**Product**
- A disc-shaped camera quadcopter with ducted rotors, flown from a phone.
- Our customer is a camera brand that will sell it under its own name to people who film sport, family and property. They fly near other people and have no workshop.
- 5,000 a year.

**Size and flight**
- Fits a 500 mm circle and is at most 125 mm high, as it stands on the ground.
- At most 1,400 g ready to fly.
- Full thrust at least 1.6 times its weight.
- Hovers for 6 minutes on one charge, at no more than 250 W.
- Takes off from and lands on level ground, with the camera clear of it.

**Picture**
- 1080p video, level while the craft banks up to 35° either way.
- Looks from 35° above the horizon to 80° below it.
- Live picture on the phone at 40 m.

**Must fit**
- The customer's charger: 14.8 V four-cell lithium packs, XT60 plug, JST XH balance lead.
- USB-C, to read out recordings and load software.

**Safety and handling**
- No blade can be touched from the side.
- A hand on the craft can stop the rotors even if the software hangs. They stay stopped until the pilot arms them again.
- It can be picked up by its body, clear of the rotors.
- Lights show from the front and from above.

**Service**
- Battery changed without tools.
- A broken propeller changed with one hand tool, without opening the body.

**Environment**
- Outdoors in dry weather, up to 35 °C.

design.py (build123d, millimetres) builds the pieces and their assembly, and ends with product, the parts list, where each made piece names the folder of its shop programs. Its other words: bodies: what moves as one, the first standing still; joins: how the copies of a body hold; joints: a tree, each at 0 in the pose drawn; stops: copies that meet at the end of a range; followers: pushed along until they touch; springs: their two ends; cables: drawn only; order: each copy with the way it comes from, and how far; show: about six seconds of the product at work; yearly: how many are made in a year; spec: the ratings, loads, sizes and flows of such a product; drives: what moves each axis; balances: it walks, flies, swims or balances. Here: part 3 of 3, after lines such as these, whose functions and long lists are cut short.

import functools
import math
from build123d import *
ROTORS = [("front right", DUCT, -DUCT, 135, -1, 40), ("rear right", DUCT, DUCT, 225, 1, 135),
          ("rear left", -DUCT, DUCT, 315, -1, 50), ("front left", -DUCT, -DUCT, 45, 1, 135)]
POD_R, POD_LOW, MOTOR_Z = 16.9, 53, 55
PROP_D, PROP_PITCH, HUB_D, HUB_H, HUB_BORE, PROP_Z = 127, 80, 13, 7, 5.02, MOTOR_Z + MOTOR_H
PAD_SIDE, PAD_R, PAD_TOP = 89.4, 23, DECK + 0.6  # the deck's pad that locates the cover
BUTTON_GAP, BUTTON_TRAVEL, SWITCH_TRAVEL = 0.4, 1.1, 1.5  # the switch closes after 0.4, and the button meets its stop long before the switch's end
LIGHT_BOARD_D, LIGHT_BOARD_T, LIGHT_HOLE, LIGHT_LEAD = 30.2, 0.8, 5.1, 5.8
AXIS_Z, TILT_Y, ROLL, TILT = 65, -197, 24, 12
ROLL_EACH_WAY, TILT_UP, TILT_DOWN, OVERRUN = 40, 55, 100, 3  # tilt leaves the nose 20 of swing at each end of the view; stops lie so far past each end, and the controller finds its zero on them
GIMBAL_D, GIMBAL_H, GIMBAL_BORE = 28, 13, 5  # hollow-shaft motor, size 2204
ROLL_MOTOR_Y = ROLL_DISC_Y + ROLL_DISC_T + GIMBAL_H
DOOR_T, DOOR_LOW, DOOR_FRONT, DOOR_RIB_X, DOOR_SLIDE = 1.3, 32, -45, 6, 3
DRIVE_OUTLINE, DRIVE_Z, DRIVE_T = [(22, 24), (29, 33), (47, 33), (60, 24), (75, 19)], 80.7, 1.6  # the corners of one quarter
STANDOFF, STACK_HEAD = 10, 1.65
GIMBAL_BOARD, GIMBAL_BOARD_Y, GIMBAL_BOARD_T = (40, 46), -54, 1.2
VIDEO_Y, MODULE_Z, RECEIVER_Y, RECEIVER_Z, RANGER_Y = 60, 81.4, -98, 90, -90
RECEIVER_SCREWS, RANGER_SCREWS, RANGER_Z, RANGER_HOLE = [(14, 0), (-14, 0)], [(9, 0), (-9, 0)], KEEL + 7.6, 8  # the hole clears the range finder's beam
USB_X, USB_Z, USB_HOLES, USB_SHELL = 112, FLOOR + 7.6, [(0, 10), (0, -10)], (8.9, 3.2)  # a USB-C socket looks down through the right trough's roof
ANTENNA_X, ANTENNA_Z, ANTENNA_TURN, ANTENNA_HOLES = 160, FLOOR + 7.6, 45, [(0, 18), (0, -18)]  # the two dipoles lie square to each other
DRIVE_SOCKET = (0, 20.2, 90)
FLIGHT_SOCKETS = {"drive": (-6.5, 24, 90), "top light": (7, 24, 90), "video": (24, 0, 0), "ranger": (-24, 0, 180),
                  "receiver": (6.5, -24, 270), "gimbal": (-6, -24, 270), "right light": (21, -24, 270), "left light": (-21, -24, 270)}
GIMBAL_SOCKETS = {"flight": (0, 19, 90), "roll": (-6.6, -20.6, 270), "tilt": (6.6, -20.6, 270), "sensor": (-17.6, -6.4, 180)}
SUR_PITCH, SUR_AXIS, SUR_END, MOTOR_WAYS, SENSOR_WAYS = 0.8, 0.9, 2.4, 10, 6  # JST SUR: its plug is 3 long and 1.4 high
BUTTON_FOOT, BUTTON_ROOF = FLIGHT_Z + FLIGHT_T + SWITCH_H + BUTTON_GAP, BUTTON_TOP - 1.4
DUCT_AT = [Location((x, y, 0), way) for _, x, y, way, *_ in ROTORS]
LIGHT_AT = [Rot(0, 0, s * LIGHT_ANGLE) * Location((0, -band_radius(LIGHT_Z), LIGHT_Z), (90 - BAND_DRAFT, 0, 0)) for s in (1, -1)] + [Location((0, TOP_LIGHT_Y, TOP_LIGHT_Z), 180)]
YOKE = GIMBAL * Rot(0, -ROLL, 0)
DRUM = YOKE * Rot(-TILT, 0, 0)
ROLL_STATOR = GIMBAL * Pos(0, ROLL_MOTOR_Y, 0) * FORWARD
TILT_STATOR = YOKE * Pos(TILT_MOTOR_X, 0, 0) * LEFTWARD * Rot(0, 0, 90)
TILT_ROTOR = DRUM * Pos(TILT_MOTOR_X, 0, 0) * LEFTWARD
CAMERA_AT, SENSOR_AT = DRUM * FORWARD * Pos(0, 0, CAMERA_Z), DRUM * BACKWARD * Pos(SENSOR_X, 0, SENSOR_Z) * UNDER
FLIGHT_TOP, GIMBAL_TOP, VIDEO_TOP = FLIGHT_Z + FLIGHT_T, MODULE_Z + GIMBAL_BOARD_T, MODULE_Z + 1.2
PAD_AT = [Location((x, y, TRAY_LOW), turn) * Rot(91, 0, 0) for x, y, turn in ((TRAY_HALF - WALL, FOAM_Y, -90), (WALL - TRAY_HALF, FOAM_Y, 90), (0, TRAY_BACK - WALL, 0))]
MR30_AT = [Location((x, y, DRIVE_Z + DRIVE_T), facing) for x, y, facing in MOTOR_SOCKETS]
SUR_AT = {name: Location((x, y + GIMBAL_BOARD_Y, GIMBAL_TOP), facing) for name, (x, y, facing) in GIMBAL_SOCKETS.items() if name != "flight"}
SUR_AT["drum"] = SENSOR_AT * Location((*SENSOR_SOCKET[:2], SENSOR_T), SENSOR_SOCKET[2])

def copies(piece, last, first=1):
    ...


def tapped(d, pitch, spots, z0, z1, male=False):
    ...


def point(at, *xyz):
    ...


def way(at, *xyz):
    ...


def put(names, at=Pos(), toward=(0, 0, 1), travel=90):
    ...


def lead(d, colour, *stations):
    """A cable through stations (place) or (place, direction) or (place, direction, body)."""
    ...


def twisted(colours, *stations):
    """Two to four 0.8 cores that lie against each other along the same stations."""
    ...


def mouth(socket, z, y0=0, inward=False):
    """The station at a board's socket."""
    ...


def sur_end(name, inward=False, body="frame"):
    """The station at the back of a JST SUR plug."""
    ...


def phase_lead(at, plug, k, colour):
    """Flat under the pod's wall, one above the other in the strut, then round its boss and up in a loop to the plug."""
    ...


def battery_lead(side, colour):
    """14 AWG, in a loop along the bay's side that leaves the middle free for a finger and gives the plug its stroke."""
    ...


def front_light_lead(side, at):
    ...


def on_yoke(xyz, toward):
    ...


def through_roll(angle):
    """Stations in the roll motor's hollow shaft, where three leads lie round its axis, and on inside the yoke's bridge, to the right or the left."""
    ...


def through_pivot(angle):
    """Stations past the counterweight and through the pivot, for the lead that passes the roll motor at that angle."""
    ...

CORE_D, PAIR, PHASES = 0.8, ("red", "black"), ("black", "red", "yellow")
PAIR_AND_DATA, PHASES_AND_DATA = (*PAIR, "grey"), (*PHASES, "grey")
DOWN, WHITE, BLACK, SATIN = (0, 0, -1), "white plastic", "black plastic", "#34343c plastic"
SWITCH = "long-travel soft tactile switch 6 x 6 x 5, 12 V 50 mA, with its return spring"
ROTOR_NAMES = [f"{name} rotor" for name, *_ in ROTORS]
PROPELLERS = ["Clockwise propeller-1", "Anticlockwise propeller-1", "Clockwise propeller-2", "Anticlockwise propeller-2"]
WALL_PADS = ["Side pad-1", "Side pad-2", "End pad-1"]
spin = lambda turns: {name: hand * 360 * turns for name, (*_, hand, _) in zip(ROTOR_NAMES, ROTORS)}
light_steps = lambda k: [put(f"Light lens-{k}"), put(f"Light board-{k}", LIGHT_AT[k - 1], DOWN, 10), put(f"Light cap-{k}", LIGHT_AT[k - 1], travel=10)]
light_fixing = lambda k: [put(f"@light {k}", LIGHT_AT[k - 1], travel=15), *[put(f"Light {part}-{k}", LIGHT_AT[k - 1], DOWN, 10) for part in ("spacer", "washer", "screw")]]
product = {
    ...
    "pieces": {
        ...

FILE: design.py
        **{f"{name} {part}": {"bought": f"JST SUR {part}, {ways} ways", "material": "PA6", "finish": "beige plastic", "grams": 0.05}
           for name, ways in (("Gimbal", MOTOR_WAYS), ("Sensor", SENSOR_WAYS)) for part in ("socket", "plug")},
        "Switch body": {"bought": SWITCH, "material": "PA6", "finish": BLACK, "grams": 0.2},
        "Switch plunger": {"bought": SWITCH, "material": "PA6", "finish": BLACK, "grams": 0.05},
        "Standoff": {"bought": "vibration damping standoff M3 x 10, male-female", "material": "brass", "finish": "blue plastic", "grams": 1,
                     "threads": tapped(3, 0.5, [(0, 0)], 0, -5, True) + tapped(3, 0.5, [(0, 0)], STANDOFF, STANDOFF - 4.6)},
        "Foot": {"bought": "push-in rubber foot 11 x 2.5 for a 6 mm hole", "material": "rubber", "finish": "black rubber", "grams": 0.4},
        "Light spacer": {"bought": "nylon spacer 8 x 5.2 x 2", "material": "PA6", "finish": BLACK, "grams": 0.07},
        "Light washer": {"bought": "washer DIN 9021 M2.5", "material": "stainless steel 304", "finish": "steel", "grams": 0.3},
        "Insert": {"bought": "INSERT M3x4"}, "Propeller nut": {"bought": "ISO7040 M5"},
        **{f"{name} screw": {"bought": "TAPPING 2.5x10"} for name in ("Shell", "Collar")},
        **{f"{name} screw": {"bought": "TAPPING 2.2x6.5"} for name in ("Carrier", "Cover", "Yoke", "Drum", "Camera", "Tray", "Board", "Light", "Band", "Drive", "Sensor")},
        **{f"{name} screw": {"bought": f"{size} with locking patch"}
           for name, size in (("Motor", "ISO7380 M3x6"), ("Stack", "ISO7380 M3x5"), ("Plate", "ISO7045 M2x4"), ("Disc", "ISO7045 M2x8"))},
    },
    "bodies": {
        "frame": ["Lower shell-1"],
        **{name: [f"Motor bell-{k}", PROPELLERS[k - 1], f"Propeller nut-{k}"] for k, name in enumerate(ROTOR_NAMES, 1)},
        "yoke": ["Upper yoke-1", "Lower yoke-1", "Gimbal rotor-1", "Roll disc-1", "Gimbal stator-2", "Bearing outer ring-1", "Counterweight-1", "Cable bush-2",
                 *copies("Motor plate", 2), *copies("Disc screw", 4), *copies("Plate screw", 8, 5), *copies("Yoke screw", 2)],
        "camera": ["Front drum-1", "Rear drum-1", "Gimbal rotor-2", "Motor plate-3", "Pivot-1", "Cable sleeve-1", "Bearing inner ring-1", "Camera-1", "Camera window-1",
                   "Camera plug-1", "Sensor board-1", "Sensor socket-1", "Sensor plug-1",
                   *copies("Plate screw", 12, 9), *copies("Drum screw", 2), *copies("Camera screw", 2), *copies("Sensor screw", 2)],
        "button": ["Button-1"],
        "plunger": ["Switch plunger-1"],
    },
    "joins": [
        # The knurled inserts are melted in with a hot tip
        *[[insert, "Tray-1", "press"] for insert in copies("Insert", 4)],
        *[[part, "Lower shell-1", "snap"] for part in (*copies("Foot", 4), "Battery door-1")], *[[pad, "Tray-1", "glue"] for pad in ("Battery pad-1", *WALL_PADS)],
        *[[part, f"{half} yoke-1", "clamp"] for part in ("Motor plate-1", "Motor plate-2", "Bearing outer ring-1", "Counterweight-1") for half in ("Upper", "Lower")],
        *[[part, f"{half} drum-1", "clamp"] for part in ("Motor plate-3", "Pivot-1") for half in ("Front", "Rear")],
        *[[damper, holder, "snap"] for damper in copies("Damper", 4) for holder in ("Gimbal collar-1", "Damper plate-1")],
        ["Camera window-1", "Front drum-1", "glue"], ["Bearing inner ring-1", "Pivot-1", "glue"], ["Cable sleeve-1", "Pivot-1", "glue"],
        ["Cable bush-1", "Damper plate-1", "glue"], ["Cable bush-2", "Motor plate-1", "glue"],
        *[[socket, "Drive board-1", "solder"] for socket in ("Battery socket-1", *copies("Motor socket", 4))], ["Switch body-1", "Flight board-1", "solder"],
        *[[socket, "Gimbal board-1", "solder"] for socket in ("Sensor socket-2", *copies("Gimbal socket", 2))], ["Sensor socket-1", "Sensor board-1", "solder"],
        # Sprung contacts hold each plug, and a hand pulls it out
        *[[f"{name} plug-{k}", f"{name} socket-{k}", "press"] for name, count in (("Battery", 1), ("Motor", 4), ("Gimbal", 2), ("Sensor", 2)) for k in range(1, count + 1)],
        ["Camera plug-1", "Camera-1", "press"],
    ],
    "joints": [
        *[{"name": name, "type": "hinge", "on": "frame", "moves": name, "at": [x, y, PROP_Z], "axis": [0, 0, 1]} for name, (_, x, y, *_) in zip(ROTOR_NAMES, ROTORS)],
        {"name": "camera roll", "type": "hinge", "on": "frame", "moves": "yoke", "at": [0, TILT_Y + ROLL_MOTOR_Y, AXIS_Z], "axis": [0, 1, 0], "range": [ROLL - ROLL_EACH_WAY, ROLL + ROLL_EACH_WAY]},
        {"name": "camera tilt", "type": "hinge", "on": "yoke", "moves": "camera", "at": [0, TILT_Y, AXIS_Z], "axis": way(YOKE, 1, 0, 0), "range": [TILT - TILT_UP, TILT + TILT_DOWN]},
        {"name": "button", "type": "slide", "on": "frame", "moves": "button", "at": [0, 0, BUTTON_FOOT], "axis": [0, 0, -1], "range": [0, BUTTON_TRAVEL]},
        {"name": "switch", "type": "slide", "on": "frame", "moves": "plunger", "at": [0, 0, FLIGHT_TOP], "axis": [0, 0, -1], "range": [0, SWITCH_TRAVEL]},
    ],
    "stops": [{"joint": "button", "at": 0, "between": ["Button-1", "Centre cover-1"]}, {"joint": "button", "at": BUTTON_TRAVEL, "between": ["Button-1", "Upper shell-1"]},
              {"joint": "switch", "at": SWITCH_TRAVEL, "between": ["Switch plunger-1", "Switch body-1"]}],
    "followers": [{"joint": "switch", "between": ["Switch plunger-1", "Button-1"], "toward": -1}],
    "springs": [{"copy": "Button spring-1", "from": ["frame", [0, 0, PAD_TOP]], "to": ["button", [0, 0, BUTTON_ROOF]]}],
    # In its duct a propeller lifts its quarter of the weight at about 13,000 rpm and 0.036 N m, and gives about 5.5 N at 18,000 rpm and 0.07 N m; the motor has voltage in hand for 22,000.
    # With its counterweight the yoke asks under 0.001 N m of the roll motor, which then takes 0.02 W to hold it.
    "drives": [
        *[{"joint": name, "by": [f"Motor base-{k}", f"Motor bell-{k}"], "rated": 0.045, "peak": 0.07, "speed": 22000 * 6, "brake": False} for k, name in enumerate(ROTOR_NAMES, 1)],
        *[{"joint": name, "by": [f"Gimbal stator-{k}", f"Gimbal rotor-{k}"], "rated": 0.02, "peak": 0.03, "speed": 300, "brake": False} for k, name in ((1, "camera roll"), (2, "camera tilt"))],
    ],
    "balances": True,
    # Rails: 14.8 V, 18 A in hover and 50 A at peak, from the battery's protection board and 60 A fuse by the XT60 plug to the drive board, and by a 3 A fuse and a switch on to the gimbal board;
    # 5 V, 2 A, from the drive board's step-down converter; 3.3 V, 0.3 A, made on the drive, flight and gimbal board.
    # Power: a press on the amber button switches on, and three seconds on it switch off; the drive board's LTC2954 does both without software, and then 0.1 mA flows.
    # Each rotor motor, 17 A at peak: its own stage of the drive board, by three 20 AWG leads through the inboard strut and an MR30 plug; back EMF stands for encoder,
    # shorted phases for brake. Each stage has a shunt: its controller limits the current to 20 A, and at 50 A its comparator trips the stop.
    # Roll and tilt motors, 1 A at peak: a DRV8313 each on the gimbal board, which commutates them by their Hall sensors; one ten-core lead each, with two cores a phase.
    # The sensor board's gyro and accelerometer: straight to the gimbal's controller by SPI, on a six-core lead. Camera: the video module, by a micro-coaxial bundle.
    # The tilt, sensor and camera leads are threaded with their plugs end on, 3.6 across at most, through bores of 5: the roll motor's shaft, and for the last two the pivot.
    # Antennas and the USB socket, which reads out the recordings and loads software: the video module.
    # Gyro and barometer lie on the flight board; receiver, range finder, video module, gimbal board and three lights each have a keyed socket there.
    # Stop: any press on the button, or a tripped shunt, clears the flight board's latch, which takes the supply from all four gate drivers and disables the gimbal's drivers.
    # It stays cleared until the controller gives it a fresh edge, on the pilot's command. Disarming alone leaves the gimbal at work.
    "cables": [
        *[phase_lead(at, plug, k, colour) for at, plug in zip(DUCT_AT, MR30_AT) for k, colour in enumerate(PHASES)],
        battery_lead(-1, "red"), battery_lead(1, "black"),
        *twisted(PAIR_AND_DATA, mouth(DRIVE_SOCKET, DRIVE_Z + DRIVE_T), ((-1.5, 28, 84), (-0.2, 1, 0.1)), ((-4.5, 34, 89.5), (-0.3, 0, 1)), mouth(FLIGHT_SOCKETS["drive"], FLIGHT_TOP, inward=True)),
        *twisted(PAIR, mouth(FLIGHT_SOCKETS["top light"], FLIGHT_TOP), ((6, 55, 93),), ((13, 84, 88),), ((8, 103, 83),), ((-6, 104, 83),), ((-14, 92, 86),),
                 ((-8, 80, 88.5),), (point(LIGHT_AT[2], 0, LIGHT_LEAD, -5), (0, 0, 1)), (point(LIGHT_AT[2], 0, LIGHT_LEAD, 0), (0, 0, 1))),
        *twisted(PAIR_AND_DATA, mouth(FLIGHT_SOCKETS["video"], FLIGHT_TOP), ((35, 9, 94), (0, 1, -0.1)), ((27, 25, 90), (-1, 0.5, -0.2)), ((13, 30, 87), (-1, 0.5, -0.3)),
                 ((6.5, VIDEO_Y - 19, VIDEO_TOP + 1.5), (0, 1, 0))),

        *twisted(PAIR_AND_DATA, mouth(FLIGHT_SOCKETS["ranger"], FLIGHT_TOP), ((-35, -10, 94), (0, -1, -0.1)), ((-27, -45, 92), (0.1, -1, -0.1)), ((-26, -70, 76), (0.1, 0, -1)),
                 ((-19, -70, 60.5), (1, 0, -0.4)), ((-4, -71, 53), (1, -0.6, -0.4)), ((0, RANGER_Y + 7, RANGER_Z + 2.5), (0, -1, 0))),
        *twisted(PAIR_AND_DATA, mouth(FLIGHT_SOCKETS["receiver"], FLIGHT_TOP), ((5, -55, 93),), ((0, RECEIVER_Y + 12, RECEIVER_Z - 1.5), (0, -1, 0))),
        *twisted(PAIR_AND_DATA, mouth(FLIGHT_SOCKETS["gimbal"], FLIGHT_TOP), ((-9.5, -33, 91), (-0.6, -0.2, -1)), ((-8, -27, 86), (0.8, 0.5, -0.3)), mouth(GIMBAL_SOCKETS["flight"], GIMBAL_TOP, GIMBAL_BOARD_Y, True)),
        *[core for side, at in zip((1, -1), LIGHT_AT) for core in front_light_lead(side, at)],
        *twisted(PHASES_AND_DATA, sur_end("roll"), ((-5, -112, 84),), ((0, -147, 85.6), (0, -1, 0)), (point(ROLL_STATOR, 0, GIMBAL_D / 2 + 3.2, 2), DOWN), (point(ROLL_STATOR, 0, GIMBAL_D / 2, 2), DOWN)),
        *twisted(PHASES_AND_DATA, sur_end("tilt"), ((5.5, -108, 80),), ((3, -124, 72),), *through_roll(0)[:-1], on_yoke((27.5, 19, 1.5), (0, -1, 0)), on_yoke((27.5, GIMBAL_D / 2, 1.5), (0, -1, 0))),
        *twisted(PAIR_AND_DATA, sur_end("sensor"), ((-24, -66, 83.5), (0.1, -1, 0)), ((-20, -95, 81.5),), ((-10, -116, 79),), *through_pivot(120),
                 (point(DRUM, -11, 5, 1), way(DRUM, 0, 1, 0), "camera"), sur_end("drum", True, "camera")),
        *twisted(PAIR_AND_DATA, ((-6, VIDEO_Y - 19, VIDEO_TOP + 0.9), (0, -1, 0)), ((-12, 28, 78.2), (-1, -0.7, -0.1)), ((-22, 14, 77.8), (0, -1, 0)), ((-22, -22, 77.8), (0, -1, 0)),
                 ((-21.8, -85, 78), (0, -1, 0)), ((-15, -116, 76),), *through_pivot(240), (point(CAMERA_AT, -9.4, -1, -1.9), way(DRUM, 1, 0, 0), "camera")),
        *twisted(PAIR_AND_DATA, ((19, VIDEO_Y + 4, VIDEO_TOP + 1.5), (1, 0, 0)), ((27, 57, 89), (0.2, -1, 0.4)), ((40, 30, 92),), ((72, 9, 87),), ((92, 8, 74),), ((USB_X - 6, 0, USB_Z + 2.5), (1, 0, 0))),
        *[lead(1.1, "black", ((s * 6, VIDEO_Y + 15.5, VIDEO_TOP + 1.5), (s * 0.3, -0.2, 1)), ((s * 16, VIDEO_Y + 4, 90), (s * 0.6, -1, 0)), ((s * 36, 30, 94),), ((s * 72, 13, 88),),
               ((s * 104, 12, 74),), ((s * (ANTENNA_X - 3), 0, ANTENNA_Z + 1.5), (s, 0, -0.1))) for s in (1, -1)],
    ],
    "order": [
        put("Lower shell-1"), put(copies("Foot", 4), toward=DOWN, travel=10), put([*copies("Antenna", 2), "Range finder-1", "Data socket-1"]), put(copies("Board screw", 18, 11)),
        *[step for k in range(1, 5) for step in (
            {"group": f"pod {k}", "steps": [put(f"Motor carrier-{k}"), put([f"Motor base-{k}", f"Motor stator-{k}", *copies("Motor bearing", 2 * k, 2 * k - 1), f"Motor bell-{k}"], travel=30),
                                            put(copies("Motor screw", 4 * k, 4 * k - 3), toward=DOWN, travel=15)]},
            put(f"@pod {k}"))],
        put(copies("Carrier screw", 12)), put(copies("Duct liner", 4)),
        {"group": "tray", "steps": [put("Tray-1"), put(copies("Insert", 4), travel=15), put("Battery pad-1", toward=DOWN, travel=20),
                                    *[put(pad, at, travel=5) for pad, at in zip(WALL_PADS, PAD_AT)]]},
        put("@tray"), put(copies("Tray screw", 6)),
        {"group": "drive board", "steps": [put("Drive board-1"), put("Battery socket-1", toward=DOWN, travel=10), put(copies("Motor socket", 4), travel=10)]},
        put("@drive board"), put(copies("Standoff", 4) + copies("Drive screw", 4)), *[put(f"Motor plug-{k}", at, (1, 0, 0), 6) for k, at in enumerate(MR30_AT, 1)],
        {"group": "gimbal board", "steps": [put("Gimbal board-1"), put(["Sensor socket-2", *copies("Gimbal socket", 2)], travel=10)]},
        {"group": "flight board", "steps": [put("Flight board-1"), put(["Switch body-1", "Switch plunger-1"], travel=10)]},
        put("@gimbal board"), put(["Video module-1", "Satellite receiver-1"]), put(copies("Board screw", 10)), put("@flight board"), put(copies("Stack screw", 4)),
        {"group": "tilt motor", "steps": [put(["Gimbal stator-2", "Gimbal rotor-2"]), put("Motor plate-2", TILT_STATOR, DOWN, 10), put(copies("Plate screw", 8, 5), TILT_STATOR, DOWN, 10),
                                          put("Motor plate-3", TILT_ROTOR, travel=10), put(copies("Plate screw", 12, 9), TILT_ROTOR, travel=10)]},
        {"group": "pivot", "steps": [put("Pivot-1"), put("Cable sleeve-1", DRUM, (-1, 0, 0), 15), put(["Bearing inner ring-1", "Bearing outer ring-1"], DRUM, (-1, 0, 0), 10)]},
        {"group": "sensor", "steps": [put("Sensor board-1"), put("Sensor socket-1", SENSOR_AT, travel=10), put("Sensor plug-1", SUR_AT["drum"], (1, 0, 0), 4)]},
        {"group": "rear drum", "steps": [put("Rear drum-1"), put("@sensor", SENSOR_AT, travel=20), put(copies("Sensor screw", 2), SENSOR_AT, travel=20)]},
        {"group": "camera", "steps": [put("Camera-1"), put("Camera plug-1", DRUM, (-1, 0, 0), 4)]},
        {"group": "drum", "steps": [put("Front drum-1"), put("Camera window-1", DRUM, (0, -1, 0), 10), put("@camera", DRUM, (0, 1, 0), 30), put(copies("Camera screw", 2), DRUM, (0, 1, 0), 20),
                                    put("@tilt motor", DRUM, (0, 1, 0), 30), put("@pivot", DRUM, (0, 1, 0), 20), put("@rear drum", DRUM, (0, 1, 0), 30), put(copies("Drum screw", 2), DRUM, (0, 1, 0), 30)]},
        {"group": "roll motor", "steps": [put(["Gimbal stator-1", "Gimbal rotor-1"]), put("Damper plate-1", ROLL_STATOR, DOWN, 10), put(copies("Plate screw", 4), ROLL_STATOR, DOWN, 10),
                                          put("Cable bush-1", ROLL_STATOR, DOWN, 10), put(copies("Damper", 4), ROLL_STATOR, travel=20), put("Gimbal collar-1", ROLL_STATOR, travel=25), put("Roll disc-1", ROLL_STATOR, travel=10),
                                          put("Motor plate-1", ROLL_STATOR, travel=10), put(copies("Disc screw", 4), ROLL_STATOR, travel=15), put("Cable bush-2", ROLL_STATOR, travel=10)]},
        {"group": "gimbal", "steps": [put("Lower yoke-1"), put("Counterweight-1", YOKE, travel=30), put("@drum", YOKE, travel=50), put("@roll motor", YOKE, travel=60), put("Upper yoke-1", YOKE, travel=40),
                                      put(copies("Yoke screw", 2), YOKE, DOWN, 30)]},
        *[{"group": f"light {k}", "steps": light_steps(k)} for k in (1, 2, 3)],
        {"group": "right band", "steps": [put("Right band-1"), *light_fixing(1)]},
        {"group": "left band", "steps": [put("Left band-1"), *light_fixing(2)]},
        {"group": "top", "steps": [put("Upper shell-1"), *light_fixing(3)]},
        put("@right band"), put("@left band"), put(copies("Band screw", 4), travel=45), put("@gimbal"), put(copies("Collar screw", 2), travel=30),
        *[put(plug, SUR_AT[name], (1, 0, 0), 4) for plug, name in (("Gimbal plug-1", "roll"), ("Gimbal plug-2", "tilt"), ("Sensor plug-2", "sensor"))],
        put("@top"), put(copies("Shell screw", 12), toward=DOWN, travel=60),
        put("Button spring-1", travel=20), put("Button-1", travel=20), put("Centre cover-1", travel=20), put(copies("Cover screw", 4), travel=15),
        put(PROPELLERS, travel=45), put(copies("Propeller nut", 4), travel=35),
        put("Battery plug-1", toward=DOWN, travel=45), put("Battery-1", toward=DOWN, travel=45),
        {"put": ["Battery door-1"], "path": [[0, -DOOR_SLIDE, 0], [0, 0, -15]]},
    ],
    "show": [
        {"move": {"button": BUTTON_TRAVEL}, "seconds": 0.3}, {"move": {"button": 0}, "light": True, "seconds": 0.3},
        {"move": {**spin(2), "camera roll": ROLL, "camera tilt": TILT}, "seconds": 1.2, "steady": True},
        {"move": {**spin(5), "camera tilt": TILT + TILT_DOWN}, "seconds": 1.4, "steady": True},
        {"move": {**spin(8), "camera roll": ROLL + 35, "camera tilt": TILT - 30}, "seconds": 1.4, "steady": True},
        {"move": {**spin(11), "camera roll": 0, "camera tilt": 0}, "seconds": 1.4, "steady": True},
    ],
    "spec": {"grams": 1100, "size": [450, 450, 111], "volts": 14.8, "watts": 250, "run_hours": 0.1,
             "loads": [{"on": f"Motor carrier-{k}", "newtons": 5.5, "way": [0, 0, 1], "at": [x, y, MOTOR_Z]} for k, (_, x, y, *_) in enumerate(ROTORS, 1)]},
}
